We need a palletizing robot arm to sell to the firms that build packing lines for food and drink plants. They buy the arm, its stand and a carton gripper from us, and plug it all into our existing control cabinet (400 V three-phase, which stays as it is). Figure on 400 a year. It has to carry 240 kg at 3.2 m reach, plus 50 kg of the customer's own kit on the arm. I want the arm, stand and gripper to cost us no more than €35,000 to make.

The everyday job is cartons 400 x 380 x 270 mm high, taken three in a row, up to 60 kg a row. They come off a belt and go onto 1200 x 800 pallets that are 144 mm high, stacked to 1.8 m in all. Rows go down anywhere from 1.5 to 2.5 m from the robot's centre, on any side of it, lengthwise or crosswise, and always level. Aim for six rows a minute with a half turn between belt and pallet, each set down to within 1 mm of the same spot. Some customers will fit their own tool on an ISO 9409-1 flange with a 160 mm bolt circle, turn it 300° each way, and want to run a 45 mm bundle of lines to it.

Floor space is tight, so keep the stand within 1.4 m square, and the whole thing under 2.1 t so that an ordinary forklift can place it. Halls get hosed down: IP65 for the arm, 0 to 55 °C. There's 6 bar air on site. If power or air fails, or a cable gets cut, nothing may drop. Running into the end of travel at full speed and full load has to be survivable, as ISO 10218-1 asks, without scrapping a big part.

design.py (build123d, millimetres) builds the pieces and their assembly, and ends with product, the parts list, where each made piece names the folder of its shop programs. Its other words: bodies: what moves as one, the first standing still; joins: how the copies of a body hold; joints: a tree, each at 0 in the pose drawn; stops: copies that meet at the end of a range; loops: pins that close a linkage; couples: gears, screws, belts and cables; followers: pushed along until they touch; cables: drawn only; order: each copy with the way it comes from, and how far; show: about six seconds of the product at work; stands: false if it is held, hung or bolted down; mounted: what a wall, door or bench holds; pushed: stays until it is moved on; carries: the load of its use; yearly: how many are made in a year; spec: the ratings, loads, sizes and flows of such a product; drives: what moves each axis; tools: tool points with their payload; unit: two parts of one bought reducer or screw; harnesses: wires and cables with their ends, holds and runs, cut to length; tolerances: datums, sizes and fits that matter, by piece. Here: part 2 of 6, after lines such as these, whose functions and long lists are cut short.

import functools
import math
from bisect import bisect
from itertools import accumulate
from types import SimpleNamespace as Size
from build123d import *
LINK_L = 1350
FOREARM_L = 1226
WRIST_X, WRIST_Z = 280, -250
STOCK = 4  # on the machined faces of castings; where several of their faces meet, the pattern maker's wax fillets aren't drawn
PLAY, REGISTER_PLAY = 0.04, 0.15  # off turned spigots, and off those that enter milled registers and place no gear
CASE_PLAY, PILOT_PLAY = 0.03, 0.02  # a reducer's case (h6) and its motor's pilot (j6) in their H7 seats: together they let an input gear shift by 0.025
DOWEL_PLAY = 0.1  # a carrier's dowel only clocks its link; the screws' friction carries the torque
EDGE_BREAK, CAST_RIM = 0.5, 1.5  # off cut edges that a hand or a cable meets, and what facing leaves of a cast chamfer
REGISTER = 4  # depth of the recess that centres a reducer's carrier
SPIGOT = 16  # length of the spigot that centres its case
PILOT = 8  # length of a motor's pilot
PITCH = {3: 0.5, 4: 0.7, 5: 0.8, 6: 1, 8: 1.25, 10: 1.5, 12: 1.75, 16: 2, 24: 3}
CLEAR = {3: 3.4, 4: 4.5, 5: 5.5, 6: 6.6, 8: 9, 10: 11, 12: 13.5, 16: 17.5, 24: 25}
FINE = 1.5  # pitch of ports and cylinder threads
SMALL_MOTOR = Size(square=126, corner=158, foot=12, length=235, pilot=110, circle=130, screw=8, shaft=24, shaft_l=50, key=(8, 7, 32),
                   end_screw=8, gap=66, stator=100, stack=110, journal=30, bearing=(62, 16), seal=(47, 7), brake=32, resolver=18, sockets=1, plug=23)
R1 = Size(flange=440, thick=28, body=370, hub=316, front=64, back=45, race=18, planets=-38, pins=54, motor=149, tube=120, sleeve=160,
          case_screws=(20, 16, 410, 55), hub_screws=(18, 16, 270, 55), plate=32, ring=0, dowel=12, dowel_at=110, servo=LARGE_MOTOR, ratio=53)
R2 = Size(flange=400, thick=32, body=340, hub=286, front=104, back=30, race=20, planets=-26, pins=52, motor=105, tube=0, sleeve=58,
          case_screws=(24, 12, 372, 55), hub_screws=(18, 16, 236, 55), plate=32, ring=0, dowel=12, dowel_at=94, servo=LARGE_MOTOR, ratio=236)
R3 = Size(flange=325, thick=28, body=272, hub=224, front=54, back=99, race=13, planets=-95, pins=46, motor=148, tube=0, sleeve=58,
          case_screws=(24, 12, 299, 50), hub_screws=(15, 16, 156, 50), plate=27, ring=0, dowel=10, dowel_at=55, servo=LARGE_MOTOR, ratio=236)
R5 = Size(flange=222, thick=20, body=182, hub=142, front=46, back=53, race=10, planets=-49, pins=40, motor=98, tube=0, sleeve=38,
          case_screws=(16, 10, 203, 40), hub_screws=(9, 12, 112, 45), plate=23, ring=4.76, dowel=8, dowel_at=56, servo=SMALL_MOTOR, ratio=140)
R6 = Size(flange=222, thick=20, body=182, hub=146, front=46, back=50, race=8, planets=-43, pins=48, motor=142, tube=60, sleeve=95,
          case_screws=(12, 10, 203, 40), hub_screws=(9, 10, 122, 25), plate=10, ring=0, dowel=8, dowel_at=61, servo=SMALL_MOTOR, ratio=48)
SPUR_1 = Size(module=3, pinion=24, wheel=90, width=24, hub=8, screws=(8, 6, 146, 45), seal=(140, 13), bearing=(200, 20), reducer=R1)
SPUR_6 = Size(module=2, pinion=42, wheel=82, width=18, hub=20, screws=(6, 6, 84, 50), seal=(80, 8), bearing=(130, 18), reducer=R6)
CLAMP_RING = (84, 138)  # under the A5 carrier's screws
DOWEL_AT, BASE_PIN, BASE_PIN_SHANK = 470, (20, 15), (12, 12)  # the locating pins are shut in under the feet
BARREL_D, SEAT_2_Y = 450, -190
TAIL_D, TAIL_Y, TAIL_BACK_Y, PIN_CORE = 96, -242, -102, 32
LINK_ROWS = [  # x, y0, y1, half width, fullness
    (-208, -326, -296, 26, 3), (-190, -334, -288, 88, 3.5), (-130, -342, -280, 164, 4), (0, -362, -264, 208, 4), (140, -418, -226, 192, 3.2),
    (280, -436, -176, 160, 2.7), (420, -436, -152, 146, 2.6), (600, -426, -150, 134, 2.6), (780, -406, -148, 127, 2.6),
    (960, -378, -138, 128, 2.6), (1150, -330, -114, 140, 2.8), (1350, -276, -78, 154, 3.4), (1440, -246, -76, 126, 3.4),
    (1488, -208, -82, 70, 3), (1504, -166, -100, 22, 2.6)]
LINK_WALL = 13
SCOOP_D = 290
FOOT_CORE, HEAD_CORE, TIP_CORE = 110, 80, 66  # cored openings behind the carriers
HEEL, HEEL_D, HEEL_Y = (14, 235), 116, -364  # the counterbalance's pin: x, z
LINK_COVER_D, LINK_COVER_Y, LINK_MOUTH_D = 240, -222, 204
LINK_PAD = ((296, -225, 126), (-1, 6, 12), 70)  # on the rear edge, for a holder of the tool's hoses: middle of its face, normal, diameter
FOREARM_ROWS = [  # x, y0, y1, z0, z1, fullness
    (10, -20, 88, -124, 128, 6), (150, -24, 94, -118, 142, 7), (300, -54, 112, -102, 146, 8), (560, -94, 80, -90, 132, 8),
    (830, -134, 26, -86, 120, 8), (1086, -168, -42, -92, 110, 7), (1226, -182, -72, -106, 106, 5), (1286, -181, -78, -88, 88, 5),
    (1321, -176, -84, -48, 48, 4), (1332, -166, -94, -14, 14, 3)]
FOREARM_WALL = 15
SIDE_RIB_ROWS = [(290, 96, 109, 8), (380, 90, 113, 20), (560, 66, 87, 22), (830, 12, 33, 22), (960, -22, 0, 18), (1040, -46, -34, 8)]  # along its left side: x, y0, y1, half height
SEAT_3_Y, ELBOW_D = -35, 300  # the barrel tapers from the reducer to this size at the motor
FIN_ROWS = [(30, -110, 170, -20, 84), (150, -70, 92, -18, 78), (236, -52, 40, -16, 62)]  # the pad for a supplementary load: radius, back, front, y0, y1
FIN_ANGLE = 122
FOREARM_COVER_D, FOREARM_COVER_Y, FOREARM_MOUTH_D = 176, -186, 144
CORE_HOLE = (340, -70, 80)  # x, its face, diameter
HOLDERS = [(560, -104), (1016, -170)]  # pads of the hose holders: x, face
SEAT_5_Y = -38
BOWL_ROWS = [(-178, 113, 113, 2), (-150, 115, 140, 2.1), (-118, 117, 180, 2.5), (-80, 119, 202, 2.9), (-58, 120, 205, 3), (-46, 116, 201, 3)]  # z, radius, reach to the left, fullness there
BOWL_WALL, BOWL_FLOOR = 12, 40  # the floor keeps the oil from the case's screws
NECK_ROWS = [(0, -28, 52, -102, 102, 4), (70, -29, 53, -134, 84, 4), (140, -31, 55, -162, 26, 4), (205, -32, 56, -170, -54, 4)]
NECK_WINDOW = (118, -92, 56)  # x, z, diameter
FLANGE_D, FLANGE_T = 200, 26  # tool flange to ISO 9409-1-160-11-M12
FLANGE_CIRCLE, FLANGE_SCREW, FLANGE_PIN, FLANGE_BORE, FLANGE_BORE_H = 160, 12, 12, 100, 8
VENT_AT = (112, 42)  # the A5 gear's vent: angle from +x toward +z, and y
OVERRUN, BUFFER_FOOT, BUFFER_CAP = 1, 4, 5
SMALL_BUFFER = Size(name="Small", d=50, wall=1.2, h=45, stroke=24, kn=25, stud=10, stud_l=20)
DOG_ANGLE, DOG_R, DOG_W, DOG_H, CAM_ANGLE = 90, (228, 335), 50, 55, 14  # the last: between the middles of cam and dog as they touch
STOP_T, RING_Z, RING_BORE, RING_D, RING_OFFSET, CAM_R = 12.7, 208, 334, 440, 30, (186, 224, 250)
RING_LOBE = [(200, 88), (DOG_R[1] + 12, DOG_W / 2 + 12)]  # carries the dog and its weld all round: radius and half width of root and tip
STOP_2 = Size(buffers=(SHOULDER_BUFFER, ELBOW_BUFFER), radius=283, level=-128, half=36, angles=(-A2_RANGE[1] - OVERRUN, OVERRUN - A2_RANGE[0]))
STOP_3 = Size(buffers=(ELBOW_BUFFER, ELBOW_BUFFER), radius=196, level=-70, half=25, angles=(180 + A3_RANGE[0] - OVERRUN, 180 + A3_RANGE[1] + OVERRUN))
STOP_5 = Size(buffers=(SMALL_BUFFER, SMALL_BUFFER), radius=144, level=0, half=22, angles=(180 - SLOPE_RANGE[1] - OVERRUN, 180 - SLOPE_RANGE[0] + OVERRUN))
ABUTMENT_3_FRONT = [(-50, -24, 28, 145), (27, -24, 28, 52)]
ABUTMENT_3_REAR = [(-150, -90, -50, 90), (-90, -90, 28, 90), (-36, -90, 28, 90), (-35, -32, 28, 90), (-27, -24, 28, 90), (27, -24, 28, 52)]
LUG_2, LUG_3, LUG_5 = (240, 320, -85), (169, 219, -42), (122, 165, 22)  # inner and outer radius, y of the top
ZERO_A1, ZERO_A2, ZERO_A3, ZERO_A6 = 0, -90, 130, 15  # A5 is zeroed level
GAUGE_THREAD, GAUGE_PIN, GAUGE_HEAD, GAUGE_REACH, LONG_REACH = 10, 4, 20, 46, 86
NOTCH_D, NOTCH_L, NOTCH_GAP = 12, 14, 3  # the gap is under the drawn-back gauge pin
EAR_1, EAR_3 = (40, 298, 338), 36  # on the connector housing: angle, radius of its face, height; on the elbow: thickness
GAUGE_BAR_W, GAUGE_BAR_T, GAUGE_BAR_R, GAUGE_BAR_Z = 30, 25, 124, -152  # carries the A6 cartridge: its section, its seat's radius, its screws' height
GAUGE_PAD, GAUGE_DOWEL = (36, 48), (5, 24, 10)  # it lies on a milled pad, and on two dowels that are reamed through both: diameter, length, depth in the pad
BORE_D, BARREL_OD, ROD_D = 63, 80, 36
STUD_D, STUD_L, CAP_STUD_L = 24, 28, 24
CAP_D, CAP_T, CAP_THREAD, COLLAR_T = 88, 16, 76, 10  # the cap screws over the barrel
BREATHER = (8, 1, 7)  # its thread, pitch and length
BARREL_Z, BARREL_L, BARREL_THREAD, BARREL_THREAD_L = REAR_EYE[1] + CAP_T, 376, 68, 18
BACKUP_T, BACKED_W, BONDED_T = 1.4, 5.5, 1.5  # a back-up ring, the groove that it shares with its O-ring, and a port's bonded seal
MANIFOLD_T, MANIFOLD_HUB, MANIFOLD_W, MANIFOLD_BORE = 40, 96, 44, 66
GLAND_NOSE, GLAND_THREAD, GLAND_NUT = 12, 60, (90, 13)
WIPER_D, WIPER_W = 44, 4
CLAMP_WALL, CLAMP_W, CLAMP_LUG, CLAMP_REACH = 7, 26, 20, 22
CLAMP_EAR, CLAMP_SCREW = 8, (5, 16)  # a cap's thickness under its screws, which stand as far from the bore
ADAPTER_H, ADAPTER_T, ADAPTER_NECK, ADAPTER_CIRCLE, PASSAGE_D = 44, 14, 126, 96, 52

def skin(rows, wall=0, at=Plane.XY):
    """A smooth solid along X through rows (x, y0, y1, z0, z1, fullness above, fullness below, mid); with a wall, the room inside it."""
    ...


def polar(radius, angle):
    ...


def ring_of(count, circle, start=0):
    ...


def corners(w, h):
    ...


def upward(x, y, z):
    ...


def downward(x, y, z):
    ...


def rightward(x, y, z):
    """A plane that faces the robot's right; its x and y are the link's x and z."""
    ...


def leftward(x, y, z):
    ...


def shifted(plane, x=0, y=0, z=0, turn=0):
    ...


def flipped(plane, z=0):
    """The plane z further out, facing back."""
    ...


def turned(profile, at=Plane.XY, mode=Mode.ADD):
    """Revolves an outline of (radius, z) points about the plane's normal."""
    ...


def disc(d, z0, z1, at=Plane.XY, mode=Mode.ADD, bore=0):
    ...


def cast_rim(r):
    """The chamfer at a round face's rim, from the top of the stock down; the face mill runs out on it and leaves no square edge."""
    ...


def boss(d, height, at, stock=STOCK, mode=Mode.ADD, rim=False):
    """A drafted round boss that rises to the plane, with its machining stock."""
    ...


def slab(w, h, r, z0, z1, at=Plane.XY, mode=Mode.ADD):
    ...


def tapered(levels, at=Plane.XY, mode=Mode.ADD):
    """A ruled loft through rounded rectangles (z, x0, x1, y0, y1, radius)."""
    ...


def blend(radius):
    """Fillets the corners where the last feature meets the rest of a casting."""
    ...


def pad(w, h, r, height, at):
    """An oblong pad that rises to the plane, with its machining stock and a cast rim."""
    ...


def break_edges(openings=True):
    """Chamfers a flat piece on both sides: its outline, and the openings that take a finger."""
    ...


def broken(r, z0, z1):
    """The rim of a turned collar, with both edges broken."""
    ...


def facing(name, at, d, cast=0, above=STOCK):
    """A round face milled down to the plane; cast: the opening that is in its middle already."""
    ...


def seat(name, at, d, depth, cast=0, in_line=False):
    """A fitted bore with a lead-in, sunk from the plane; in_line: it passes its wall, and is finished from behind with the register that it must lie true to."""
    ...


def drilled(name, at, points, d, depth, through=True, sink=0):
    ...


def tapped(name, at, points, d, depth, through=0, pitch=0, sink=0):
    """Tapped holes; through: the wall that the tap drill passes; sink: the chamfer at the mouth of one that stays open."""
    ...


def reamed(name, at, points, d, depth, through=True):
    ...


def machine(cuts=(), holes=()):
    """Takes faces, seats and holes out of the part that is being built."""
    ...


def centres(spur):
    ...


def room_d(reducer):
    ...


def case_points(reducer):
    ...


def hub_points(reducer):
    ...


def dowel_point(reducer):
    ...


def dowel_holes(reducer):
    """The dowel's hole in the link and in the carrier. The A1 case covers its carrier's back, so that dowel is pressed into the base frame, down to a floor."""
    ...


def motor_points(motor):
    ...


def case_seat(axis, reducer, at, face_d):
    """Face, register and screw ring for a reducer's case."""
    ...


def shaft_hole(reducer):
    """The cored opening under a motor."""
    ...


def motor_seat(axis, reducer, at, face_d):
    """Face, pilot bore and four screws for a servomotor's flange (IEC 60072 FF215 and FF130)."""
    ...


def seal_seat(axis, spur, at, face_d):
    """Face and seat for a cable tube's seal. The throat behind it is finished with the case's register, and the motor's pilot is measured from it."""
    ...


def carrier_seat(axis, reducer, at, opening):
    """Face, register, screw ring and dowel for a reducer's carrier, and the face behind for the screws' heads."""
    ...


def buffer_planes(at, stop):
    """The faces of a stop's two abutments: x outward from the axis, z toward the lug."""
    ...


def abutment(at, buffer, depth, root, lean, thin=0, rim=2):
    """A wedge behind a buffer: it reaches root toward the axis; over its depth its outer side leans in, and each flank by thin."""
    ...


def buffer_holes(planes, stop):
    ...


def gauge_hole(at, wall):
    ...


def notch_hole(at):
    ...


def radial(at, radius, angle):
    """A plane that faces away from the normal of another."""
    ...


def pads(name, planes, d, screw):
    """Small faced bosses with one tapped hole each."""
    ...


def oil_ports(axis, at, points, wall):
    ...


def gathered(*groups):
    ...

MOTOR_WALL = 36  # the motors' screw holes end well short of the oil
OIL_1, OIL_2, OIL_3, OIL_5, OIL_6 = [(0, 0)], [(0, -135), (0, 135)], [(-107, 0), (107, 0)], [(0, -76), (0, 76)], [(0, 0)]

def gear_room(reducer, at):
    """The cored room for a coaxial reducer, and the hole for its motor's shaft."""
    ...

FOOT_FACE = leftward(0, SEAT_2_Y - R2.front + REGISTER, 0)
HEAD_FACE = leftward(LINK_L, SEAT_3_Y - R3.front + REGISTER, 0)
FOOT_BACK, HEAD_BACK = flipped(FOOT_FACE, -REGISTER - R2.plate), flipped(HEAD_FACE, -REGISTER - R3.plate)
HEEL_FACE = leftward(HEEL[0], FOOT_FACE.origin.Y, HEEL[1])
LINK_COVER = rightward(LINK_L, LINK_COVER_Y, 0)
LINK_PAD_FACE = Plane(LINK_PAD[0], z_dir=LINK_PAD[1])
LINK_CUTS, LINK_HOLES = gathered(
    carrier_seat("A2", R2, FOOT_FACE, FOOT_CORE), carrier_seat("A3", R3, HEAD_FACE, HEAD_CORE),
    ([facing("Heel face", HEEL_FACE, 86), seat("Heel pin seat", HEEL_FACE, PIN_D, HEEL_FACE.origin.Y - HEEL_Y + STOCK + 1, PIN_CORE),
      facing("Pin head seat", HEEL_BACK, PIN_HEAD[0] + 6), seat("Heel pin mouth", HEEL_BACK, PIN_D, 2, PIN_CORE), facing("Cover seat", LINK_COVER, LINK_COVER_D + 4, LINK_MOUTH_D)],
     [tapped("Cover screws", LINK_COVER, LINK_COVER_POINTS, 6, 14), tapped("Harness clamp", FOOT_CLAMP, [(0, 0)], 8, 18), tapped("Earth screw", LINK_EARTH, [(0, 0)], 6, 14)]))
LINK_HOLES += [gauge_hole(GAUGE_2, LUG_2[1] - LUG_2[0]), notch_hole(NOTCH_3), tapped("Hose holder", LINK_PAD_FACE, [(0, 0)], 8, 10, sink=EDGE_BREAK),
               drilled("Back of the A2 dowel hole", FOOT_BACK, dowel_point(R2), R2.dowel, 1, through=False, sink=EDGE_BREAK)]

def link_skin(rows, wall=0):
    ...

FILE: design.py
@functools.cache
def link_outside():
    with BuildPart() as link:
        add(link_skin(LINK_ROWS))
        add(heel_lobe())
        blend(12)
        turned([(0, -22), (LINK_PAD[2] / 2 + 13, -22), (LINK_PAD[2] / 2, 0), (0, 0)], LINK_PAD_FACE)
        blend(4)
        (near, far, top), w = LUG_2, STOP_2.half
        tapered([(-124, near - 40, far, -w, w, 14), (0, near - 40, far, -w, w, 14)], leftward(0, top, 0))
        blend(8)
        (near, far, top), w = LUG_3, STOP_3.half
        tapered([(-100, -far - 55, -near, -2 * w, 2 * w, 20), (-54, -far - 8, -near, -w, w, 8), (-CAST_RIM, -far, -near, -w, w, 8),
                 (0, CAST_RIM - far, -near - CAST_RIM, CAST_RIM - w, w - CAST_RIM, 8 - CAST_RIM)], leftward(LINK_L, top, 0))
        blend(8)
        with BuildPart(mode=Mode.SUBTRACT) as scoop:  # room for the shoulder, and for the counterbalance's eye
            disc(2 * LUG_2[0], -6, 220, FOOT_FACE)
            fillet(scoop.edges().sort_by(Axis.Y)[0], 14)
        with BuildPart(mode=Mode.SUBTRACT) as scoop:
            disc(2 * LUG_3[0] + 8, -6, 50, HEAD_FACE)
            fillet(scoop.edges().sort_by(Axis.Y)[0], 6)
        boss(R2.hub + 26, 20, FOOT_FACE)
        blend(4)
        boss(R3.hub + 24, 30, HEAD_FACE)
        blend(4)
        boss(80, 20, HEEL_FACE)
        blend(4)
    return link.part


def heel_lobe():
    """The lobe behind the foot that carries the counterbalance's pin."""
    r, face = HEEL_D / 2, rightward(HEEL[0], FOOT_FACE.origin.Y - 8, HEEL[1])
    with BuildPart() as lobe:
        with BuildSketch(face):
            with BuildLine():
                tip = CenterArc((0, 0), r, 35, 130)
                Polyline(tip @ 1, tip @ 1 + (tip % 1) * 130, tip @ 0 - (tip % 0) * 170, tip @ 0)
            make_face()
        extrude(amount=face.origin.Y - HEEL_Y + STOCK)
        fillet(lobe.edges().group_by(Axis.Y)[0], 16)
    return lobe.part


@functools.cache
def link_room():
    with BuildPart() as room:
        add(link_skin(LINK_ROWS[4:12], LINK_WALL))
        disc(BARREL_D + 28 + 2 * LINK_WALL, -200, STOCK, FOOT_BACK, Mode.SUBTRACT)
        disc(R3.hub + 50, -60, STOCK, HEAD_BACK, Mode.SUBTRACT)
        disc(LINK_COVER_D + 10 + 2 * LINK_WALL, -20, 150, LINK_COVER, Mode.SUBTRACT)
        disc(SCOOP_D, STOCK, 130, FOOT_BACK)
        slab(150, 120, 20, STOCK, 72, shifted(FOOT_BACK, 110))
        disc(LINK_MOUTH_D, STOCK, 150, HEAD_BACK)
        disc(LINK_COVER_D + 10, STOCK, 120, LINK_COVER)
        disc(PIN_CORE, -100, 20, HEEL_FACE)
        disc(FOOT_CORE, -60, 20, FOOT_FACE)
        turned([(0, -CAST_RIM), (FOOT_CORE / 2, -CAST_RIM), (FOOT_CORE / 2 + CAST_RIM + STOCK, STOCK), (0, STOCK)], FOOT_BACK)  # its rim is cast with a chamfer
        disc(HEAD_CORE, -60, 20, HEAD_FACE)
    return room.part


def make_link_arm():
    with BuildPart() as link:
        add(link_outside())
        add(link_room(), mode=Mode.SUBTRACT)
        machine(LINK_CUTS, LINK_HOLES)
    return link.part


# ================================================================ forearm
SEAT_3 = rightward(0, SEAT_3_Y, 0)
MOTOR_3 = flipped(SEAT_3, -R3.motor)
TIP_FACE = leftward(FOREARM_L, SEAT_5_Y - R5.front + REGISTER, 0)
TIP_BACK = flipped(TIP_FACE, -REGISTER - R5.plate)
FOREARM_COVER = rightward(FOREARM_L, FOREARM_COVER_Y, 0)
FOREARM_COVER_POINTS = ring_of(6, FOREARM_COVER_D - 16, 30)
CORE_FACE = rightward(*CORE_HOLE[:2], 0)
HOLDER_PADS = [rightward(x, y, 0) for x, y in HOLDERS]
FIN_WAY = Plane((0, 0, 0), (math.sin(math.radians(FIN_ANGLE)), 0, -math.cos(math.radians(FIN_ANGLE))),
                (math.cos(math.radians(FIN_ANGLE)), 0, math.sin(math.radians(FIN_ANGLE))))
BELLY_PAD = downward(250, 60, -126)  # for the clamp of the A3 motor's cables
BUFFERS_3 = buffer_planes(rightward(0, STOP_3.level, 0), STOP_3)
GAUGE_3 = flipped(shifted(shifted(rightward(0, LUG_3[2] + NOTCH_GAP + GAUGE_REACH, 0), turn=180 + ZERO_A3), STOP_3.radius))
GAUGE_5 = radial(rightward(FOREARM_L, 6, 0), LUG_5[1], 180)
FOREARM_CUTS, FOREARM_HOLES = gathered(
    case_seat("A3", R3, SEAT_3, R3.flange + 6), motor_seat("A3", R3, MOTOR_3, ELBOW_D + 6), oil_ports("A3", MOTOR_3, OIL_3, MOTOR_WALL),
    carrier_seat("A5", R5, TIP_FACE, TIP_CORE), pads("Hose holder", HOLDER_PADS, 34, 8),
    ([facing("Cover seat", FOREARM_COVER, FOREARM_COVER_D + 10, FOREARM_MOUTH_D), facing("Core hole face", CORE_FACE, CORE_HOLE[2] + 30, CORE_HOLE[2] - 8),
      seat("Core hole", CORE_FACE, CORE_HOLE[2], 10, CORE_HOLE[2] - 8)], [tapped("Cover screws", FOREARM_COVER, FOREARM_COVER_POINTS, 6, 14)]))
FOREARM_HOLES += [tapped("Supplementary load", shifted(FIN_WAY, -6, 22, FIN_ROWS[-1][0]), corners(56, 44), 10, 20, sink=EDGE_BREAK),
                  tapped("Cable clamp", BELLY_PAD, [(0, 0)], 8, 18), *buffer_holes(BUFFERS_3, STOP_3), gauge_hole(GAUGE_3, EAR_3), gauge_hole(GAUGE_5, LUG_5[1] - LUG_5[0])]


def forearm_skin(rows, wall=0):
    return skin([(*row, row[-1], 0) for row in rows], wall)


def side_rib(wall=0):
    """The core follows it, so the wall stays even."""
    return forearm_skin([(x, y0 - wall, y1 - wall, -half, half, 2) for x, y0, y1, half in SIDE_RIB_ROWS])


@functools.cache
def forearm_outside():
    r = ELBOW_D / 2
    rear, front = (Plane(at.origin, at.x_dir, SEAT_3.z_dir) for at in BUFFERS_3)
    with BuildPart() as arm:
        add(forearm_skin(FOREARM_ROWS))
        turned([(0, STOCK), *cast_rim(R3.flange / 2), (R3.flange / 2, -36), (r, 12 - R3.motor), (r - 4, 4 - R3.motor), (r - 12, -R3.motor - STOCK), (0, -R3.motor - STOCK)], SEAT_3)
        blend(7)
        (near, far, top), w = LUG_5, STOP_5.half
        tapered([(-80, -far, 32 - near, -w, w, 10), (0, -far, 32 - near, -w, w, 10)], leftward(FOREARM_L, top, 0))
        blend(8)
        tapered([(z, inner, outer, 0, depth, 10) for z, inner, outer, depth in ABUTMENT_3_FRONT], front)  # the abutments stand out past the case's face
        blend(6)
        tapered([(*row, 16) for row in FIN_ROWS], FIN_WAY)
        with BuildPart():  # the rear one stays under a load that overhangs the pad
            tapered([(z, inner, outer, -depth, 0, 10) for z, inner, outer, depth in ABUTMENT_3_REAR], rear)
            split(bisect_by=FIN_WAY.offset(FIN_ROWS[-1][0] - STOCK), keep=Keep.BOTTOM)
        add(side_rib())
        slab(60, 28, 13, -EAR_3, 0, shifted(GAUGE_3, -16))
        boss(FOREARM_COVER_D + 4, 24, FOREARM_COVER, rim=True)
        blend(4)
        boss(CORE_HOLE[2] + 24, 24, CORE_FACE, rim=True)
        blend(4)
        for at in HOLDER_PADS:
            boss(34, 20, at, rim=True)
            blend(4)
        boss(24, 24, BELLY_PAD, stock=0)
        blend(4)
        with BuildPart(mode=Mode.SUBTRACT) as scoop:  # room for the wrist
            disc(2 * near, -6, 120, TIP_FACE)
            fillet(scoop.edges().sort_by(Axis.Y)[0], 8)
        boss(R5.hub + 24, 16, TIP_FACE)
        blend(4)
    return arm.part


@functools.cache
def forearm_room():
    with BuildPart() as room:
        add(forearm_skin(FOREARM_ROWS[:7], FOREARM_WALL))
        add(side_rib(FOREARM_WALL))
        tapered([(r, back + 18, front - 20, y0 - 20, y1 - 20, 10) for r, back, front, y0, y1 in (FIN_ROWS[1], (206, -58, 58, -16, 68))], FIN_WAY)
        disc(R3.flange + 2, -200, 50, SEAT_3, Mode.SUBTRACT)
        disc(R5.flange + 20 + 2 * FOREARM_WALL, -80, STOCK, TIP_BACK, Mode.SUBTRACT)
        disc(FOREARM_COVER_D + 4, -22, 20, FOREARM_COVER, Mode.SUBTRACT)
        for at in (*HOLDER_PADS, BELLY_PAD):
            disc(24, -30, 0, at, Mode.SUBTRACT)
        disc(FOREARM_MOUTH_D, STOCK, 100, TIP_BACK)
        disc(TIP_CORE, -50, 20, TIP_FACE)
        disc(CORE_HOLE[2] - 8, -50, 20, CORE_FACE)
        gear_room(R3, SEAT_3)
    return room.part


def make_forearm():
    with BuildPart() as arm:
        add(forearm_outside())
        add(forearm_room(), mode=Mode.SUBTRACT)
        machine(FOREARM_CUTS, FOREARM_HOLES)
    return arm.part


# ================================================================ swing frame
SEAT_5 = rightward(0, SEAT_5_Y, 0)
MOTOR_5 = flipped(SEAT_5, -R5.motor)
SEAT_6 = downward(WRIST_X, 0, WRIST_Z + FLANGE_T - REGISTER + R6.front)
MOTOR_6 = upward(WRIST_X, centres(SPUR_6), SEAT_6.origin.Z + R6.motor)
SEAL_6 = downward(WRIST_X, 0, MOTOR_6.origin.Z - 22)
FILLER_6 = upward(WRIST_X, -70, MOTOR_6.origin.Z)
NECK_CLAMP = downward(110, 0, -172)
EJECTOR_FACE = leftward(WRIST_X, 212, -76)
EJECTOR_POINTS = [(-25, 0), (25, 0)]
BUFFERS_5 = buffer_planes(rightward(0, STOP_5.level, 0), STOP_5)
NOTCH_5 = radial(rightward(0, GAUGE_5.origin.Y, 0), LUG_5[1] - GAUGE_REACH - NOTCH_GAP, 180 - ZERO_A2 - ZERO_A3)
GAUGE_BAR_FACE, GAUGE_BAR_POINTS, GAUGE_DOWEL_POINTS = radial(upward(WRIST_X, 0, GAUGE_BAR_Z), GAUGE_BAR_R, 0), [(-8, 0), (8, 0)], [(0, -17), (0, 17)]
VENT_FACE = radial(rightward(0, VENT_AT[1], 0), R5.flange / 2 + 0.5, VENT_AT[0])
SWING_CUTS, SWING_HOLES = gathered(
    case_seat("A5", R5, SEAT_5, R5.flange + 8), motor_seat("A5", R5, MOTOR_5, R5.flange + 8), oil_ports("A5", MOTOR_5, OIL_5, MOTOR_WALL),
    case_seat("A6", R6, SEAT_6, R6.flange + 8), motor_seat("A6", R6, MOTOR_6, SMALL_MOTOR.corner + 14),
    seal_seat("A6", SPUR_6, SEAL_6, SPUR_6.seal[0] + 20), ([facing("A6 filler", FILLER_6, 32)], []),
    oil_ports("A6", FILLER_6, OIL_6, 26))
SWING_JIG_HOLES = [tapped("Ejector screws", EJECTOR_FACE, EJECTOR_POINTS, 6, 14), tapped("Harness clamp", NECK_CLAMP, [(0, 0)], 8, 18), *buffer_holes(BUFFERS_5, STOP_5),
                   notch_hole(NOTCH_5), tapped("Gauge bar screws", GAUGE_BAR_FACE, GAUGE_BAR_POINTS, 6, 17), tapped("Vent", VENT_FACE, [(0, 0)], 12, 15, through=66, pitch=FINE),
                   reamed("Gauge bar dowels", GAUGE_BAR_FACE, GAUGE_DOWEL_POINTS, GAUGE_DOWEL[0], GAUGE_DOWEL[2] + 1, through=False)]


def neck(wall=0):
    return skin([(x, z0, z1, -y1, -y0, n, n, 0) for x, y0, y1, z0, z1, n in NECK_ROWS], wall, rightward(0, 0, 0))


def bowl(rows, wall=0):
    return skin([(z, -r, r, -r, reach, n, 2, 0) for z, r, reach, n in rows], wall, Plane((WRIST_X, 0, 0), (0, 0, 1), (0, 1, 0)))


@functools.cache
def swing_outside():
    r = R5.flange / 2
    with BuildPart() as frame:
        turned([(0, STOCK), (r, STOCK), (r + 1.5, SEAT_5_Y), (r, 14 - R5.motor), (r - 10, -R5.motor - STOCK), (0, -R5.motor - STOCK)], SEAT_5)
        add(neck())
        blend(8)
        add(bowl(BOWL_ROWS))
        blend(8)
        disc(R6.flange - 4, -12, STOCK, SEAT_6)
        pad(SMALL_MOTOR.square + 4, SMALL_MOTOR.square + 4, 20, 12, MOTOR_6)
        blend(4)
        boss(26, 12, FILLER_6, rim=True)
        blend(4)
        slab(80, 36, 8, -24, 0, EJECTOR_FACE)
        blend(4)
        abutment(BUFFERS_5[0], SMALL_BUFFER, 80, 90, 30)
        abutment(BUFFERS_5[1], SMALL_BUFFER, 40, 136, 14)
        blend(6)
        pad(*GAUGE_PAD, 7, 16, GAUGE_BAR_FACE)
        boss(24, 36, NECK_CLAMP, stock=0)
        blend(4)
        turned([*cast_rim(r + 0.5), (r + 0.5, STOCK + 1)], SEAT_5, Mode.SUBTRACT)
    return frame.part


@functools.cache
def swing_room():
    roof = SEAT_6.origin.Z - SEAL_6.origin.Z + STOCK
    with BuildPart() as neck_room:
        add(neck(BOWL_WALL))
        disc(R5.flange, -100, 10, SEAT_5, Mode.SUBTRACT)
        disc(2 * BOWL_ROWS[-2][1] + 6, -200, 10, SEAT_6, Mode.SUBTRACT)
        disc(26, -34, 0, NECK_CLAMP, Mode.SUBTRACT)
    with BuildPart() as room:
        add(bowl(BOWL_ROWS[1:], BOWL_WALL))
        split(bisect_by=SEAT_6.offset(roof))
        split(bisect_by=SEAT_6.offset(-BOWL_FLOOR), keep=Keep.BOTTOM)
        turned([(0, 20), (room_d(R6) / 2, 20), (room_d(R6) / 2, -50), (R6.tube / 2 + 3, -50), (R6.tube / 2 + 3, roof - 50), (0, roof - 50)], SEAT_6)
        add(neck_room.part)
        hole = shaft_hole(R6) / 2
        turned([(0, 20), (hole, 20), (hole, -58), (hole - 16, -74), (0, -74)], MOTOR_6)
        gear_room(R5, SEAT_5)
        disc(NECK_WINDOW[2], -80, 60, rightward(NECK_WINDOW[0], 0, NECK_WINDOW[1]))
    return room.part


def make_swing_frame():
    with BuildPart() as frame:
        add(swing_outside())
        add(swing_room(), mode=Mode.SUBTRACT)
        slab(*GAUGE_PAD, 0, 0, STOCK, GAUGE_BAR_FACE, Mode.SUBTRACT)
        machine(SWING_CUTS, SWING_HOLES + SWING_JIG_HOLES)
    return frame.part


# ================================================================ standard parts
def hexagon(across, z0, z1, at=Plane.XY, mode=Mode.ADD):
    with BuildSketch(at.offset(z0)) as flats:
        RegularPolygon(across / 2, 6, major_radius=False)
    extrude(flats.sketch, z1 - z0, mode=mode)


def make_cap_screw(d, length):
    head, key = {3: (5.5, 2.5), 4: (7, 3), 5: (8.5, 4), 6: (10, 5), 8: (13, 6), 10: (16, 8), 12: (18, 10), 16: (24, 14)}[d]
    with BuildPart() as screw:
        turned([(0, -length), (d / 2 - 0.6, -length), (d / 2, 0.6 - length), (d / 2, 0), (head / 2, 0), (head / 2, 0.9 * d), (0.44 * head, d), (0, d)])
        hexagon(key, 0.45 * d, d, mode=Mode.SUBTRACT)
    return screw.part


def make_hex_bolt(d, length):
    across, head = {16: (24, 10), 24: (36, 15)}[d]
    with BuildPart() as bolt:
        turned([(0, -length), (d / 2 - 0.6, -length), (d / 2, 0.6 - length), (d / 2, 0), (0, 0)])
        hexagon(across, 0, head)
    return bolt.part


def make_ring(bore, d, height):
    with BuildPart() as ring:
        disc(d, 0, height, bore=bore)
    return ring.part


def make_dowel(d, length):
    with BuildPart() as dowel:
        disc(d, 0, length)
        chamfer(dowel.edges().filter_by(GeomType.CIRCLE), d / 10)
    return dowel.part


def make_locating_pin(diamond=False):
    """DIN 6321. The diamond one bears only across x, so the distance to the round one may vary."""
    (d, height), (shank, length) = BASE_PIN, BASE_PIN_SHANK
    r, stem = (d - PLAY / 2) / 2, shank / 2 + 0.012
    with BuildPart() as pin:
        turned([(0, -length), (stem - 1, -length), (stem, 1 - length), (stem, 0), (r, 0), (r, height - 5), (r - 1.5, height), (0, height)])
        if diamond:
            with BuildSketch():
                Polygon((0.4 * d, 0), (0, 0.7 * d), (-0.4 * d, 0), (0, -0.7 * d))
            extrude(amount=height, both=True, mode=Mode.INTERSECT)
    return pin.part


def make_o_ring(bore, cord):
    with BuildPart() as ring:
        Torus((bore + cord) / 2, cord / 2)
    return ring.part


def make_lip_seal(shaft, d, width):
    r, rim = shaft / 2, d / 2
    with BuildPart() as seal:
        turned([(r, 1), (r + 3, 1), (r + 3, width - 2.5), (rim - 2.5, width - 2.5), (rim - 2.5, 0), (rim, 0), (rim, width), (r + 1, width), (r, 3)])
    return seal.part


def make_u_cup(bore, d, width):
    """Its two lips are drawn free, wider than the room that they seal."""
    r, rim, lip = bore / 2, d / 2, 0.05 * (d - bore)
    with BuildPart() as seal:
        turned([(r, 0), (rim, 0), (rim, 0.3 * width), (rim + lip, 0.45 * width), (rim + lip, width), (rim - 2 * lip, width), ((r + rim) / 2, 0.7 * width),
                (r + 2 * lip, width), (r - lip, width), (r - lip, 0.45 * width), (r, 0.3 * width)])
    return seal.part


def make_screw_plug(d):
    with BuildPart() as plug:
        turned([(0, -12), (d / 2, -12), (d / 2, 0), (d / 2 + 2.5, 0), (d / 2 + 2.5, 4), (0, 4)])
        hexagon(d // 4 * 2, -3, 4, mode=Mode.SUBTRACT)
    return plug.part


def make_buffer(buffer):
    r, z = buffer.d / 2, buffer.h - BUFFER_CAP
    with BuildPart() as block:
        turned([(0, z), (r, z), (r, buffer.h - 3), (r - 3, buffer.h), (0, buffer.h)])
    return block.part


def make_buffer_foot(buffer):
    """A plate with a stud, and the closed tube, whose bead starts the first fold."""
    r, top, bead = buffer.d / 2, buffer.h - BUFFER_CAP, buffer.h - BUFFER_CAP - 16
    with BuildPart() as foot:
        disc(buffer.d, 0, BUFFER_FOOT)
        disc(buffer.stud, -buffer.stud_l, 0)
        for side, plate, mode in ((r, 0, Mode.ADD), (r - buffer.wall, BUFFER_FOOT, Mode.SUBTRACT)):
            turned([(0, plate), (side, plate), (side, bead - 6), (side - 2, bead), (side, bead + 6), (side, top - plate), (0, top - plate)], mode=mode)
    return foot.part


def make_gear_vent():
    with BuildPart() as vent:
        turned([(0, -12), (6, -12), (6, 16), (11, 16), (11, 28), (8, 32), (0, 32)])
        hexagon(17, 0, 8)
    return vent.part


def make_zeroing_cartridge(reach):
    r, nose = GAUGE_THREAD / 2, (GAUGE_THREAD - PITCH[GAUGE_THREAD] - 0.1) / 2
    with BuildPart() as cartridge:
        turned([(0, 3 - reach), (nose, 3 - reach), (nose, -12), (r, -12), (r, 5), (6, 5), (6, GAUGE_HEAD - 1), (5, GAUGE_HEAD), (0, GAUGE_HEAD)])
        hexagon(14, 0, 6)
        disc(GAUGE_PIN, -reach, GAUGE_HEAD - 2, mode=Mode.SUBTRACT)
    return cartridge.part


def make_gauge_pin(reach):
    """A spring in the cartridge holds it back; it is left out"""
    with BuildPart() as pin:
        turned([(0, -reach), (0.4, -reach), (GAUGE_PIN / 2, 2.5 - reach), (GAUGE_PIN / 2, GAUGE_HEAD - 2), (0, GAUGE_HEAD - 2)])
    return pin.part


def clamp_points(bore):
    return [(CLAMP_REACH - CLAMP_EAR, 0), (CLAMP_REACH + bore + CLAMP_EAR, 0)]

def make_clamp(bore, cap=False):
    """Saddle or cap of a clamp; the cable runs along y. The saddle stays screwed to its boss or post while the cap is off."""
    x, z = bore / 2 + CLAMP_REACH, CLAMP_LUG / 2
    with BuildPart() as clamp:
        slab(bore + 2 * CLAMP_EAR + 11, CLAMP_W, 3, 0, z + CLAMP_EAR, upward(x, 0, 0))
        disc(bore + 2 * CLAMP_WALL, -CLAMP_W / 2, CLAMP_W / 2, rightward(x, 0, z))
        disc(bore, -CLAMP_W, CLAMP_W, rightward(x, 0, z), Mode.SUBTRACT)
        split(bisect_by=Plane.XY.offset(z), keep=Keep.TOP if cap else Keep.BOTTOM)
        if not cap:
            slab(CLAMP_REACH + 2, CLAMP_W - 4, 4, 0, z, upward(1, 0, 0))
            slab(19, CLAMP_W - 4, 4, z, CLAMP_LUG, upward(-1.5, 0, 0))
            disc(CLEAR[8], 0, CLAMP_LUG, mode=Mode.SUBTRACT)
        for point in clamp_points(bore):
            r = (CLEAR[CLAMP_SCREW[0]] if cap else CLAMP_SCREW[0]) / 2
            turned([(0, -z), (r, -z), (r, CLAMP_EAR), (4.7, CLAMP_EAR), (4.7, bore), (0, bore)], upward(*point, z), Mode.SUBTRACT)
    return clamp.part


# ================================================================ servomotors, bought as units
CORD, GROOVE_W, GROOVE_H = 3, 4, 2.4  # O-rings and their grooves
SHAFT_SHOULDER, MOTOR_CAP, KEYWAY_H = 10, 42, 3.3


def motor_stations(motor):
    """Where the front bearing, stator, rear bearing, brake and resolver end, back from the flange."""
    return [-z for z in accumulate((4 + motor.bearing[1], 30 + motor.stack, 2 + motor.bearing[1], 2 + motor.brake, 2 + motor.resolver))]


def socket_mouths(motor):
    """The two angled sockets: M40 or M23 for power, M23 for the resolver."""
    return [Plane((22 * motor.sockets, (motor.square + d + 17) / 2, MOTOR_CAP + z - motor.length), (0, 0, -motor.sockets), (motor.sockets, 0, 0))
            for d, z in ((motor.plug, (81 + motor.plug) / 2), (23, 16))]


def make_motor_housing(motor):
    front, stator, rear, brake, resolver = motor_stations(motor)
    r, back, side = (motor.pilot - PILOT_PLAY) / 2, MOTOR_CAP - motor.length, motor.square - 4
    with BuildPart() as housing:
        with BuildSketch():
            Rectangle(motor.square, motor.square)
            Circle(motor.corner / 2, mode=Mode.INTERSECT)
            with Locations(motor_points(motor)):
                Circle(CLEAR[motor.screw] / 2, mode=Mode.SUBTRACT)
        extrude(amount=-motor.foot)
        for across, z0, z1 in ((side, -motor.foot, -44), (side - 6, -44, back + 70), (side, back + 70, back)):
            with BuildSketch(Plane.XY.offset(z0)):
                Rectangle(across, across)
                with Locations(ring_of(4, motor.circle + 40, 45)):
                    RectangleRounded(2.2 * motor.screw + 30, 2.2 * motor.screw + 30, motor.screw, mode=Mode.SUBTRACT)
            extrude(amount=z1 - z0)
        with BuildSketch(Plane.XY.offset(-44)):  # cooling ribs
            with PolarLocations(side / 2 - 2, 4):
                with GridLocations(1, side / 8, 1, 5):
                    Rectangle(4, side / 24)
        extrude(amount=back + 114)
        turned([(0, back), (0.4 * side, back), (0.39 * side, 6 - motor.length), (0.39 * side - 6, -motor.length), (0, -motor.length)])
        for x, y in ring_of(4, 0.56 * side, 45):  # the sunk screws of the resolver's cap
            disc(11, 0, 5, upward(x, y, -motor.length), Mode.SUBTRACT, bore=8.5)
            hexagon(4, 0, 3, upward(x, y, -motor.length), Mode.SUBTRACT)
        turned([(0, 0), (r, 0), (r, 2), (r - GROOVE_H, 2), (r - GROOVE_H, 2 + GROOVE_W), (r, 2 + GROOVE_W), (r, PILOT - 0.5), (r - 0.5, PILOT), (0, PILOT)])
        for mouth, d in zip(socket_mouths(motor), (motor.plug, 23)):
            slab(d + 5, d + 15, 6, -44, -16, shifted(mouth, y=-5))
            disc(d + 2, -16, 0, mouth)
        disc(motor.seal[0], PILOT - motor.seal[1], PILOT, mode=Mode.SUBTRACT)
        seat_r, shaft_r = motor.bearing[0] / 2, motor.journal / 2 + 0.5
        turned([(0, PILOT), (shaft_r, PILOT), (shaft_r, -4), (seat_r, -4), (seat_r, front - 4), (motor.stator / 2, front - 4), (motor.stator / 2, stator),
                (seat_r, stator), (seat_r, rear - 2), (0.32 * side, rear - 2), (0.32 * side, brake), (seat_r, brake), (seat_r, resolver), (0, resolver)], mode=Mode.SUBTRACT)
    return housing.part


def make_motor_stator(motor):
    r, rim, end = motor.gap / 2 + 0.5, motor.stator / 2, motor.stack + 24
    with BuildPart() as stator:
        turned([(r + 2, 0), (rim - 5, 0), (rim - 5, 12), (rim, 12), (rim, end - 12), (rim - 5, end - 12), (rim - 5, end), (r + 2, end), (r + 2, end - 12),
                (r, end - 12), (r, 12), (r + 2, 12)])
    return stator.part


def key_plane(motor):
    """The floor of the shaft's keyseat (DIN 6885); the key stands 3 proud."""
    return Plane((motor.shaft / 2 + 3 - motor.key[1], 0, (motor.shaft_l + SHAFT_SHOULDER) / 2), (0, 0, 1), (1, 0, 0))


def make_motor_rotor(motor):
    front, stator, rear, _, resolver = motor_stations(motor)
    r, journal, shaft = motor.gap / 2 - 0.5, (motor.journal - PLAY) / 2, (motor.shaft - PLAY / 2) / 2
    with BuildPart() as rotor:
        turned([(0, motor.shaft_l), (shaft - 1, motor.shaft_l), (shaft, motor.shaft_l - 1), (shaft, SHAFT_SHOULDER), (journal, SHAFT_SHOULDER), (journal, front - 0.1),
                (journal + 3, front - 0.1), (journal + 3, front - 18), (r, front - 18), (r, stator + 12), (journal + 3, stator + 12), (journal + 3, stator - 1.9),
                (journal, stator - 1.9), (journal, resolver + 2), (0, resolver + 2)])
        disc(motor.end_screw, motor.shaft_l - 2.4 * motor.end_screw, motor.shaft_l, mode=Mode.SUBTRACT)
        with BuildSketch(key_plane(motor)):
            SlotOverall(motor.key[2], motor.key[0])
        extrude(amount=motor.key[1], mode=Mode.SUBTRACT)
    return rotor.part


def make_motor_brake(motor):
    r, rim = motor.journal / 2 + 0.3, 0.32 * (motor.square - 4)
    with BuildPart() as brake:
        turned([(r, 0), (rim, 0), (rim, motor.brake - 12), (rim - 8, motor.brake - 12), (rim - 8, motor.brake - 6), (rim, motor.brake - 6), (rim, motor.brake), (r, motor.brake)])
    return brake.part


def make_key(motor):
    with BuildPart() as key:
        with BuildSketch():
            SlotOverall(motor.key[2], motor.key[0])
        extrude(amount=motor.key[1])
    return key.part


def keyway(motor, z0, z1):
    reach = motor.shaft / 2 + KEYWAY_H
    slab(reach, motor.key[0] + PLAY, 0, z0, z1, upward(reach / 2, 0, 0), Mode.SUBTRACT)


# ================================================================ cycloidal reducers, bought as units
# Discs and cranks are drawn centred and ride on the carrier; the first stage has no teeth, and bearings are plain rings
PLANET_T, SEAL_W, COLLAR = 10, 6, 5


def inside(reducer):
    """The sizes inside a reducer that follow from its outer ones."""
    bore, nose = reducer.body - 30, reducer.front - REGISTER - 3
    sun = reducer.tube + 14 if reducer.tube else reducer.sleeve
    thread, rear = reducer.hub_screws[3] - reducer.plate - round(reducer.ring) + 3, reducer.planets + PLANET_T + 4
    return Size(bore=bore, nose=nose, sun=sun, thread=thread, rear=rear, race=bore - 2 * reducer.race, discs=rear + reducer.race + 2,
                out=min(reducer.front - thread - 4, nose - SEAL_W - reducer.race), cranks=(sun + bore) / 2 - 8, crank=round(0.075 * bore),
                pillar=round(0.14 * bore), pin=round(bore / 40), pin_circle=bore - 8, eye=sun - 4 if reducer.tube else sun + 4)


def drain_plane(reducer):
    """The oil drain of the two upright reducers."""
    return Plane((1 - reducer.flange / 2, 0, reducer.thick / 2), (0, -1, 0), (-1, 0, 0))


def make_reducer_case(reducer, spur=None):
    s, r, rim = inside(reducer), (reducer.body - CASE_PLAY) / 2, reducer.flange / 2
    shield = [(s.bore / 2, -reducer.back)]
    if spur:  # a neck holds the centre gear's bearing both ways
        race, z0, z1 = spur.bearing[0] / 2, wheel_z(spur), wheel_z(spur) + spur.bearing[1]
        shield = [(s.bore / 2, 5 - reducer.back), (race - 4, 5 - reducer.back), (race - 4, z1), (race, z1), (race, z0), (race - 4, z0), (race - 4, z0 - 3),
                  (race + 7, z0 - 3), (race + 7, -reducer.back)]
    ring = s.rear + reducer.race, s.nose - SEAL_W - reducer.race
    with BuildPart() as case:
        turned([(r - 7, -reducer.back), (r - 7, -SPIGOT), (r - 1, -SPIGOT), (r, 1 - SPIGOT), (r, -6 - GROOVE_W), (r - GROOVE_H, -6 - GROOVE_W), (r - GROOVE_H, -6), (r, -6),
                (r, 0), (rim, 0), (rim, reducer.thick - 1), (rim - 1, reducer.thick), (r - 2, reducer.thick), (r - 2, s.nose), (s.bore / 2, s.nose),
                (s.bore / 2, ring[1]), (s.pin_circle / 2, ring[1]), (s.pin_circle / 2, ring[0]), (s.bore / 2, ring[0]), *shield])
        with BuildSketch(Plane.XY.offset(s.discs + 1)):
            with PolarLocations(s.pin_circle / 2, reducer.pins):
                Circle(s.pin / 2)
        extrude(amount=s.out - s.discs - 2)
        with BuildSketch():
            with Locations(case_points(reducer)):
                Circle(CLEAR[reducer.case_screws[1]] / 2)
        extrude(amount=reducer.thick, mode=Mode.SUBTRACT)
        if spur:
            way_in = (s.pin_circle - reducer.flange) / 2
            turned([(0, 2), (9, 2), (9, 0), (6, 0), (6, -15), (4.5, -15), (4.5, way_in), (0, way_in)], drain_plane(reducer), Mode.SUBTRACT)
    return case.part


def make_reducer_carrier(reducer):
    s, hub, front = inside(reducer), (reducer.hub - REGISTER_PLAY) / 2, reducer.front
    r, tube, eye = (s.race - PLAY) / 2, reducer.tube / 2 + 0.05, 15 if reducer.tube else s.eye / 2
    with BuildPart() as carrier:
        turned([(0, s.out), (r, s.out), (r, s.nose - SEAL_W + 0.05), (hub, s.nose - SEAL_W + 0.05), (hub, front - 0.5), (hub - 0.5, front), (0, front)])
        turned([(eye, s.rear - 2), (r + 3, s.rear - 2), (r + 3, s.rear - 0.05), (r, s.rear - 0.05), (r, s.discs), (eye, s.discs)])
        with BuildSketch(Plane.XY.offset(s.discs)):
            with PolarLocations(s.cranks / 2, 3):
                Circle(s.pillar / 2)
        extrude(amount=s.out - s.discs)
        with BuildSketch(Plane.XY.offset(s.rear - 2)):
            with PolarLocations(s.cranks / 2, 3, 60):
                Circle(s.crank / 2)
        extrude(amount=s.out - s.rear + 5, mode=Mode.SUBTRACT)
        with BuildSketch(Plane.XY.offset(front)):
            with Locations(hub_points(reducer)):
                Circle(reducer.hub_screws[1] / 2)
        extrude(amount=-s.thread, mode=Mode.SUBTRACT)
        disc(dowel_holes(reducer).carrier, -1.5 * reducer.dowel, 0, upward(*dowel_point(reducer)[0], front), Mode.SUBTRACT)
        if reducer.tube:
            groove = front - COLLAR - 4
            turned([(0, front), (tube + COLLAR, front), (tube + COLLAR, front - COLLAR), (tube, front - COLLAR), (tube, groove), (tube + GROOVE_H, groove),
                    (tube + GROOVE_H, groove - GROOVE_W), (tube, groove - GROOVE_W), (tube, s.rear - 2), (0, s.rear - 2)], mode=Mode.SUBTRACT)
    return carrier.part


def disc_t(reducer):
    s = inside(reducer)
    return (s.out - s.discs) / 2


def make_cycloid_disc(reducer):
    s = inside(reducer)
    r = (s.pin_circle - s.pin) / 2 - 0.5
    with BuildPart() as lobed:
        with BuildSketch():
            Circle(r)
            with PolarLocations(r + 0.4 * s.pin, reducer.pins - 1):
                Circle(0.9 * s.pin, mode=Mode.SUBTRACT)
            with PolarLocations(s.cranks / 2, 3):
                Circle(s.pillar / 2 + 1.5, mode=Mode.SUBTRACT)
            with PolarLocations(s.cranks / 2, 3, 60):
                Circle(0.8 * s.crank, mode=Mode.SUBTRACT)
            Circle(s.eye / 2, mode=Mode.SUBTRACT)
        extrude(amount=disc_t(reducer) - 0.5)
    return lobed.part


def make_crankshaft(reducer):
    s = inside(reducer)
    r, gear, z = s.crank / 2, (s.cranks - s.sun) / 2 - 0.3, reducer.planets
    with BuildPart() as crank:
        turned([(0, z), (gear, z), (gear, z + PLANET_T), (r, z + PLANET_T), (r, s.discs), (1.6 * r, s.discs), (1.6 * r, s.out), (r, s.out), (r, s.out + 3), (0, s.out + 3)])
    return crank.part


def make_input_gear(reducer):
    """Sits on the motor's shaft, in the motor's frame."""
    motor = reducer.servo
    with BuildPart() as gear:
        disc(reducer.sleeve, SHAFT_SHOULDER + 2, motor.shaft_l + PLANET_T, bore=CLEAR[motor.end_screw])
        disc(motor.shaft, 0, motor.shaft_l, mode=Mode.SUBTRACT)
        keyway(motor, 0, motor.shaft_l)
    return gear.part


def wheel_z(spur):
    """Where the centre wheel seats, in the reducer's frame."""
    return spur.reducer.servo.shaft_l - spur.reducer.motor - 1 + spur.hub


def wheel_bore(spur):
    return spur.reducer.tube + 12


def wheel_hub(spur):
    return spur.reducer.sleeve + 12


def wheel_points(spur):
    return ring_of(spur.screws[0], spur.screws[2])


def make_centre_gear(spur):
    reducer, z, journal = spur.reducer, wheel_z(spur), (spur.reducer.sleeve - PLAY) / 2
    bore, pilot, sun = reducer.tube / 2 + 2, (wheel_bore(spur) - PLAY) / 2, inside(reducer).sun / 2
    with BuildPart() as gear:
        turned([(bore, z - 6), (pilot - 0.5, z - 6), (pilot, z - 5.5), (pilot, z), (journal, z), (journal, z + spur.bearing[1]), (journal + 6, z + spur.bearing[1]),
                (journal + 6, reducer.planets - 1), (sun, reducer.planets - 1), (sun, reducer.planets + PLANET_T), (bore, reducer.planets + PLANET_T)])
        with BuildSketch(Plane.XY.offset(z)):
            with Locations(wheel_points(spur)):
                Circle(spur.screws[1] / 2)
        extrude(amount=15, mode=Mode.SUBTRACT)
    return gear.part


# ================================================================ spur stages, cable tubes and tool flange
# Teeth can't be ground here, so none is quenched: they are finish-hobbed to grade 6 in tempered steel, on the ground bore.
# The A1 flanks see 450 MPa at the motor's rated torque and 650 at the drive's peak, of the 750 that they bear without end
BACKLASH = 0.08  # off the teeth of each gear: the centres may close by 0.22, of which the seats' positions take 0.12 and the fits 0.075


def teeth(module, count, z0, z1):
    """Involute teeth of 20 degrees, one of them on +x."""
    pitch, angle = module * count / 2, math.radians(20)
    base, root, tip = pitch * math.cos(angle), pitch - 1.25 * module, pitch + module

    def half(r):
        at = math.acos(min(base / r, 1))
        return math.degrees((math.pi / 2 - BACKLASH / module) / count + math.tan(angle) - angle - math.tan(at) + at)

    start = max(base, root)
    radii = (start, (start + tip) / 2, tip)
    with BuildSketch(Plane.XY.offset(z0)) as outline:
        with BuildLine():
            for k in range(count):
                middle, following = 360 * k / count, 360 * (k + 1) / count
                for side in (-1, 1):
                    ThreePointArc([polar(r, middle + side * half(r)) for r in radii])
                    if base > root:
                        Line(polar(root, middle + side * half(root)), polar(base, middle + side * half(base)))
                Line(polar(tip, middle - half(tip)), polar(tip, middle + half(tip)))
                Line(polar(root, middle + half(root)), polar(root, following - half(root)))
        make_face()
    extrude(outline.sketch, z1 - z0)


def lead_in(module, count, z):
    """Chamfers the ends of teeth that slide into mesh."""
    tip = module * (count / 2 + 1)
    turned([(tip - 2 * module, z), (tip + 1, z), (tip + 1, z - module - 0.5)], mode=Mode.SUBTRACT)


def pinion_sizes(spur):
    motor = spur.reducer.servo
    return Size(length=motor.shaft_l - SHAFT_SHOULDER + 1, face=spur.width + 4, hub=motor.shaft + 20, bore=motor.shaft)


def make_pinion(spur):
    s = pinion_sizes(spur)
    with BuildPart() as pinion:
        disc(s.hub, 0, s.length - s.face)
        teeth(spur.module, spur.pinion, s.length - s.face, s.length)
        lead_in(spur.module, spur.pinion, s.length)
        turned([(0, 0), (s.bore / 2 + 0.3, 0), (s.bore / 2, 0.3), (s.bore / 2, s.length), (0, s.length)], mode=Mode.SUBTRACT)
        keyway(spur.reducer.servo, 0, s.length)
    return pinion.part


def wheel_holes(spur):
    return [drilled("Wheel screws", upward(0, 0, spur.hub + spur.width), wheel_points(spur), CLEAR[spur.screws[1]], spur.hub + spur.width)]


def make_centre_wheel(spur):
    r, top = wheel_bore(spur) / 2, spur.hub + spur.width
    with BuildPart() as wheel:
        disc(wheel_hub(spur), 0, spur.hub)
        teeth(spur.module, spur.wheel, spur.hub, top)
        lead_in(spur.module, spur.wheel, top)
        turned([(0, 0), (r + 0.5, 0), (r, 0.5), (r, top), (0, top)], mode=Mode.SUBTRACT)
        machine(holes=wheel_holes(spur))
    return wheel.part


def make_a1_pinion():
    return make_pinion(SPUR_1)


def make_a6_pinion():
    return make_pinion(SPUR_6)


def make_a1_centre_wheel():
    return make_centre_wheel(SPUR_1)


def make_a6_centre_wheel():
    return make_centre_wheel(SPUR_6)


def make_a5_clamp_ring():
    with BuildPart() as ring:
        with BuildSketch():
            Circle(CLAMP_RING[1] / 2)
            Circle(CLAMP_RING[0] / 2, mode=Mode.SUBTRACT)
            with Locations(hub_points(R5)):
                Circle(CLEAR[R5.hub_screws[1]] / 2, mode=Mode.SUBTRACT)
        extrude(amount=R5.ring)
    return ring.part


def tube_profile(reducer, length):
    """Outside and inside of a cable tube, from its collar up."""
    r, bore = reducer.tube / 2, reducer.tube / 2 - 4
    return ([(r + COLLAR - 0.5, 0), (r + COLLAR - 0.5, COLLAR), (r, COLLAR), (r, length - 3), (r - 1, length)],
            [(bore + 1.5, 0), (bore, 1.5), (bore, length - 1.5), (bore + 1.5, length)])


TUBE_1, TUBE_6 = tube_profile(R1, 192), tube_profile(R6, 186)


def revolved(profile):
    """A turned piece from its outside and its bore, both given from the low end up."""
    outside, bore = profile
    turned(outside + (bore or [(0, outside[0][1]), (0, outside[-1][1])])[::-1])


def make_a1_cable_tube():
    with BuildPart() as tube:
        revolved(TUBE_1)
    return tube.part


def make_a6_hollow_shaft():
    with BuildPart() as tube:
        revolved(TUBE_6)
    return tube.part


FLANGE_PROFILE = ([(FLANGE_D / 2 - 1, 0), (FLANGE_D / 2, 1), (FLANGE_D / 2, FLANGE_T - 1), (FLANGE_D / 2 - 1, FLANGE_T)],
                  [(FLANGE_BORE / 2 + 0.5, 0), (FLANGE_BORE / 2, 0.5), (FLANGE_BORE / 2, FLANGE_BORE_H), (PASSAGE_D / 2, FLANGE_BORE_H),
                   (PASSAGE_D / 2, FLANGE_T - REGISTER), (R6.hub / 2, FLANGE_T - REGISTER), (R6.hub / 2, FLANGE_T - 0.5), (R6.hub / 2 + 0.5, FLANGE_T)])
FLANGE_POINTS = ring_of(12, FLANGE_CIRCLE)
FLANGE_SINK = FLANGE_T - REGISTER - R6.plate
NOTCH_6 = radial(upward(0, 0, FLANGE_T / 2), GAUGE_BAR_R + GAUGE_BAR_T - GAUGE_REACH - NOTCH_GAP, 180 - ZERO_A6)
FLANGE_SINKS = [facing("Counterbore", downward(x, y, FLANGE_SINK), 17, above=FLANGE_SINK) for x, y in hub_points(R6)]
FLANGE_HOLES = [drilled("Carrier screws", downward(0, 0, 0), hub_points(R6), CLEAR[R6.hub_screws[1]], FLANGE_T - REGISTER),
                reamed("Carrier dowel", downward(0, 0, 0), dowel_point(R6), R6.dowel + DOWEL_PLAY, FLANGE_T - REGISTER),
                tapped("Tool screws", downward(0, 0, 0), FLANGE_POINTS[1:], FLANGE_SCREW, 19, through=FLANGE_T),
                reamed("Tool dowel", downward(0, 0, 0), FLANGE_POINTS[:1], FLANGE_PIN, 14, through=False), notch_hole(NOTCH_6)]


def make_tool_flange():
    with BuildPart() as flange:
        revolved(FLANGE_PROFILE)
        machine(FLANGE_SINKS, FLANGE_HOLES)
    return flange.part


# ================================================================ trailing stop of A1, and zeroing
NOTCH_R = NOTCH_D / 2 + 0.015  # pressed in
NOTCH_PROFILE = ([(NOTCH_R - 0.5, -NOTCH_L), (NOTCH_R, 1.5 - NOTCH_L), (NOTCH_R, -1), (NOTCH_R - 1, 0)], [(0, -NOTCH_L), (0, -2), (2, 0)])
GAUGE_6 = upward(0, WRIST_Z + FLANGE_T / 2 - GAUGE_BAR_Z, GAUGE_BAR_T)  # on the gauge bar
GAUGE_BAR_ENDS = (GAUGE_6.origin.Y - 12, GAUGE_PAD[1] / 2)
GAUGE_BAR_HOLES = [drilled("Screws", upward(0, 0, GAUGE_BAR_T), GAUGE_BAR_POINTS, CLEAR[6], GAUGE_BAR_T), gauge_hole(GAUGE_6, GAUGE_BAR_T),
                   reamed("Dowels", upward(0, 0, GAUGE_BAR_T), GAUGE_DOWEL_POINTS, GAUGE_DOWEL[0], GAUGE_BAR_T)]
CAM_POINTS = sorted(case_points(R1), key=lambda point: point[1])[:4]  # the case screws that it shares; it lies in the reducer's frame, with its nose toward -y


def make_stop_cam():
    """Each flank of its nose lies flat on the dog."""
    inner, outer, nose = CAM_R
    flank = [(Rot(0, 0, CAM_ANGLE - 90) * Pos(r, -DOG_W / 2)).position for r in (outer - 6, nose)]
    with BuildPart() as cam:
        with BuildSketch():
            Circle(outer)
            Circle(inner, mode=Mode.SUBTRACT)
            Polygon((0, 0), polar(2 * outer, -123), polar(2 * outer, -57), align=None, mode=Mode.INTERSECT)
            Polygon(*((-p.X, p.Y) for p in flank), *((p.X, p.Y) for p in flank[::-1]), align=None)
            with Locations(CAM_POINTS):
                Circle(CLEAR[R1.case_screws[1]] / 2, mode=Mode.SUBTRACT)
        extrude(amount=STOP_T)
    return cam.part


def make_trailing_ring():
    with BuildPart() as ring:
        with BuildSketch() as outline:
            with Locations((RING_OFFSET, 0)):
                Circle(RING_D / 2)
            Polygon(*((x, -y) for x, y in RING_LOBE), *RING_LOBE[::-1], align=None)
            fillet(outline.vertices().filter_by(lambda v: v.X > 0), 12)
            Circle(RING_BORE / 2 + 0.4, mode=Mode.SUBTRACT)
        extrude(amount=STOP_T)
        break_edges(openings=False)
    return ring.part


def make_stop_dog():
    with BuildPart() as dog:
        slab(DOG_R[1] - DOG_R[0], DOG_W, 0, -DOG_H / 2, DOG_H / 2, upward(sum(DOG_R) / 2, 0, 0))
    return dog.part


def make_notch_pin():
    with BuildPart() as pin:
        revolved(NOTCH_PROFILE)
    return pin.part


def make_gauge_bar():
    with BuildPart() as bar:
        slab(GAUGE_BAR_W, GAUGE_BAR_ENDS[1] - GAUGE_BAR_ENDS[0], 0, 0, GAUGE_BAR_T, upward(0, sum(GAUGE_BAR_ENDS) / 2, 0))
        machine(holes=GAUGE_BAR_HOLES)
    return bar.part


# ================================================================ counterbalance
def stud(d, length, z, way):
    """A fine-threaded end from its tip to the shoulder at z, with chamfer and relief; way points to the tip."""
    r = d / 2
    return [(r - 1.2, z + way * length), (r, z + way * (length - 1.2)), (r, z + way * 4), (r - 1.2, z + way * 4), (r - 1.2, z)]


def grooved(r, z, depth=GROOVE_H, width=BACKED_W):
    return [(r, z), (r - depth, z), (r - depth, z + width), (r, z + width)]


THREAD_R, GLAND_R, GLAND_END = BARREL_THREAD / 2, (MANIFOLD_BORE - PLAY) / 2, COLLAR_T + MANIFOLD_T - 1
GLAND_START, GLAND_TIP = -BARREL_THREAD_L - GLAND_NOSE - 2, GLAND_END + 18
GLAND_GROOVES, ROD_SEAL_Z = (GLAND_START + 3, COLLAR_T + 4, COLLAR_T + MANIFOLD_T - 9), COLLAR_T + 40
BARREL_MOUTH = [(THREAD_R, 0), (THREAD_R, BARREL_THREAD_L - 3), (THREAD_R + 0.3, BARREL_THREAD_L - 3), (THREAD_R + 0.3, BARREL_THREAD_L + 1),
                (BORE_D / 2 + 0.8, BARREL_THREAD_L + 1), (BORE_D / 2, BARREL_THREAD_L + 3)]
BARREL_PROFILE = ([*stud(CAP_THREAD, BARREL_THREAD_L + 1, BARREL_THREAD_L + 1, -1), (BARREL_OD / 2, BARREL_THREAD_L + 1), (BARREL_OD / 2, BARREL_L)],
                  [(BORE_D / 2 + 0.8, 0), (BORE_D / 2, 2), *((r, BARREL_L - z) for r, z in BARREL_MOUTH[::-1])])
CAP_R, CAP_TOP = CAP_THREAD / 2, CAP_T + BARREL_THREAD_L
CAP_PROFILE = (stud(STUD_D, CAP_STUD_L, 0, -1) + [(CAP_D / 2 - 1, 0), (CAP_D / 2, 1), (CAP_D / 2, CAP_TOP - 1), (CAP_D / 2 - 1, CAP_TOP)],
               [(0, -CAP_STUD_L), (0, CAP_T), (CAP_R + 0.3, CAP_T), (CAP_R + 0.3, CAP_T + 3), (CAP_R, CAP_T + 3), (CAP_R, CAP_TOP)])
BREATHER_FACE, *CAP_GRIPS = (radial(upward(0, 0, CAP_T / 2), CAP_D / 2, angle) for angle in (0, 90, 270))
AIR_WAY_R = BORE_D / 2 - 4
CAP_HOLES = [tapped("Breather", BREATHER_FACE, [(0, 0)], BREATHER[0], BREATHER[2] + 2, through=CAP_D / 2 - AIR_WAY_R + 2, pitch=BREATHER[1]),
             drilled("Air way", upward(0, 0, CAP_T), [(AIR_WAY_R, 0)], 5, CAP_T / 2, through=False), *(drilled("Hook spanner", at, [(0, 0)], 5, 5, through=False) for at in CAP_GRIPS)]
GLAND_PROFILE = ([(BORE_D / 2 - 0.55, GLAND_START), (BORE_D / 2 - 0.05, GLAND_START + 1), *grooved(BORE_D / 2 - 0.05, GLAND_GROOVES[0]), (BORE_D / 2 - 0.05, -BARREL_THREAD_L),
                  *stud(BARREL_THREAD, BARREL_THREAD_L, 0, -1), *broken(BARREL_OD / 2 + 2, 0, COLLAR_T), (GLAND_R, COLLAR_T), *grooved(GLAND_R, GLAND_GROOVES[1]),
                  *grooved(GLAND_R, COLLAR_T + MANIFOLD_T / 2 - 6, 4, 12), *grooved(GLAND_R, GLAND_GROOVES[2]), (GLAND_R, GLAND_END - 0.5), (GLAND_R - 0.5, GLAND_END),
                  *stud(GLAND_THREAD, GLAND_TIP - GLAND_END, GLAND_END, 1)[::-1]],
                 [(ROD_D / 2 + 6, GLAND_START), (ROD_D / 2 + 5, GLAND_START + 2), (ROD_D / 2 + 5, ROD_SEAL_Z + 7.5), (ROD_D / 2 + 0.04, ROD_SEAL_Z + 7.5),
                  (ROD_D / 2 + 0.04, GLAND_TIP - WIPER_W), (WIPER_D / 2, GLAND_TIP - WIPER_W), (WIPER_D / 2, GLAND_TIP - 0.5), (WIPER_D / 2 + 0.5, GLAND_TIP)])
GLAND_HOLES = [drilled("Oil way", Plane((side * (GLAND_R - 4), 0, COLLAR_T + MANIFOLD_T / 2), (0, 1, 0), (side, 0, 0)), [(0, 0)], 10, 9) for side in (-1, 1)]
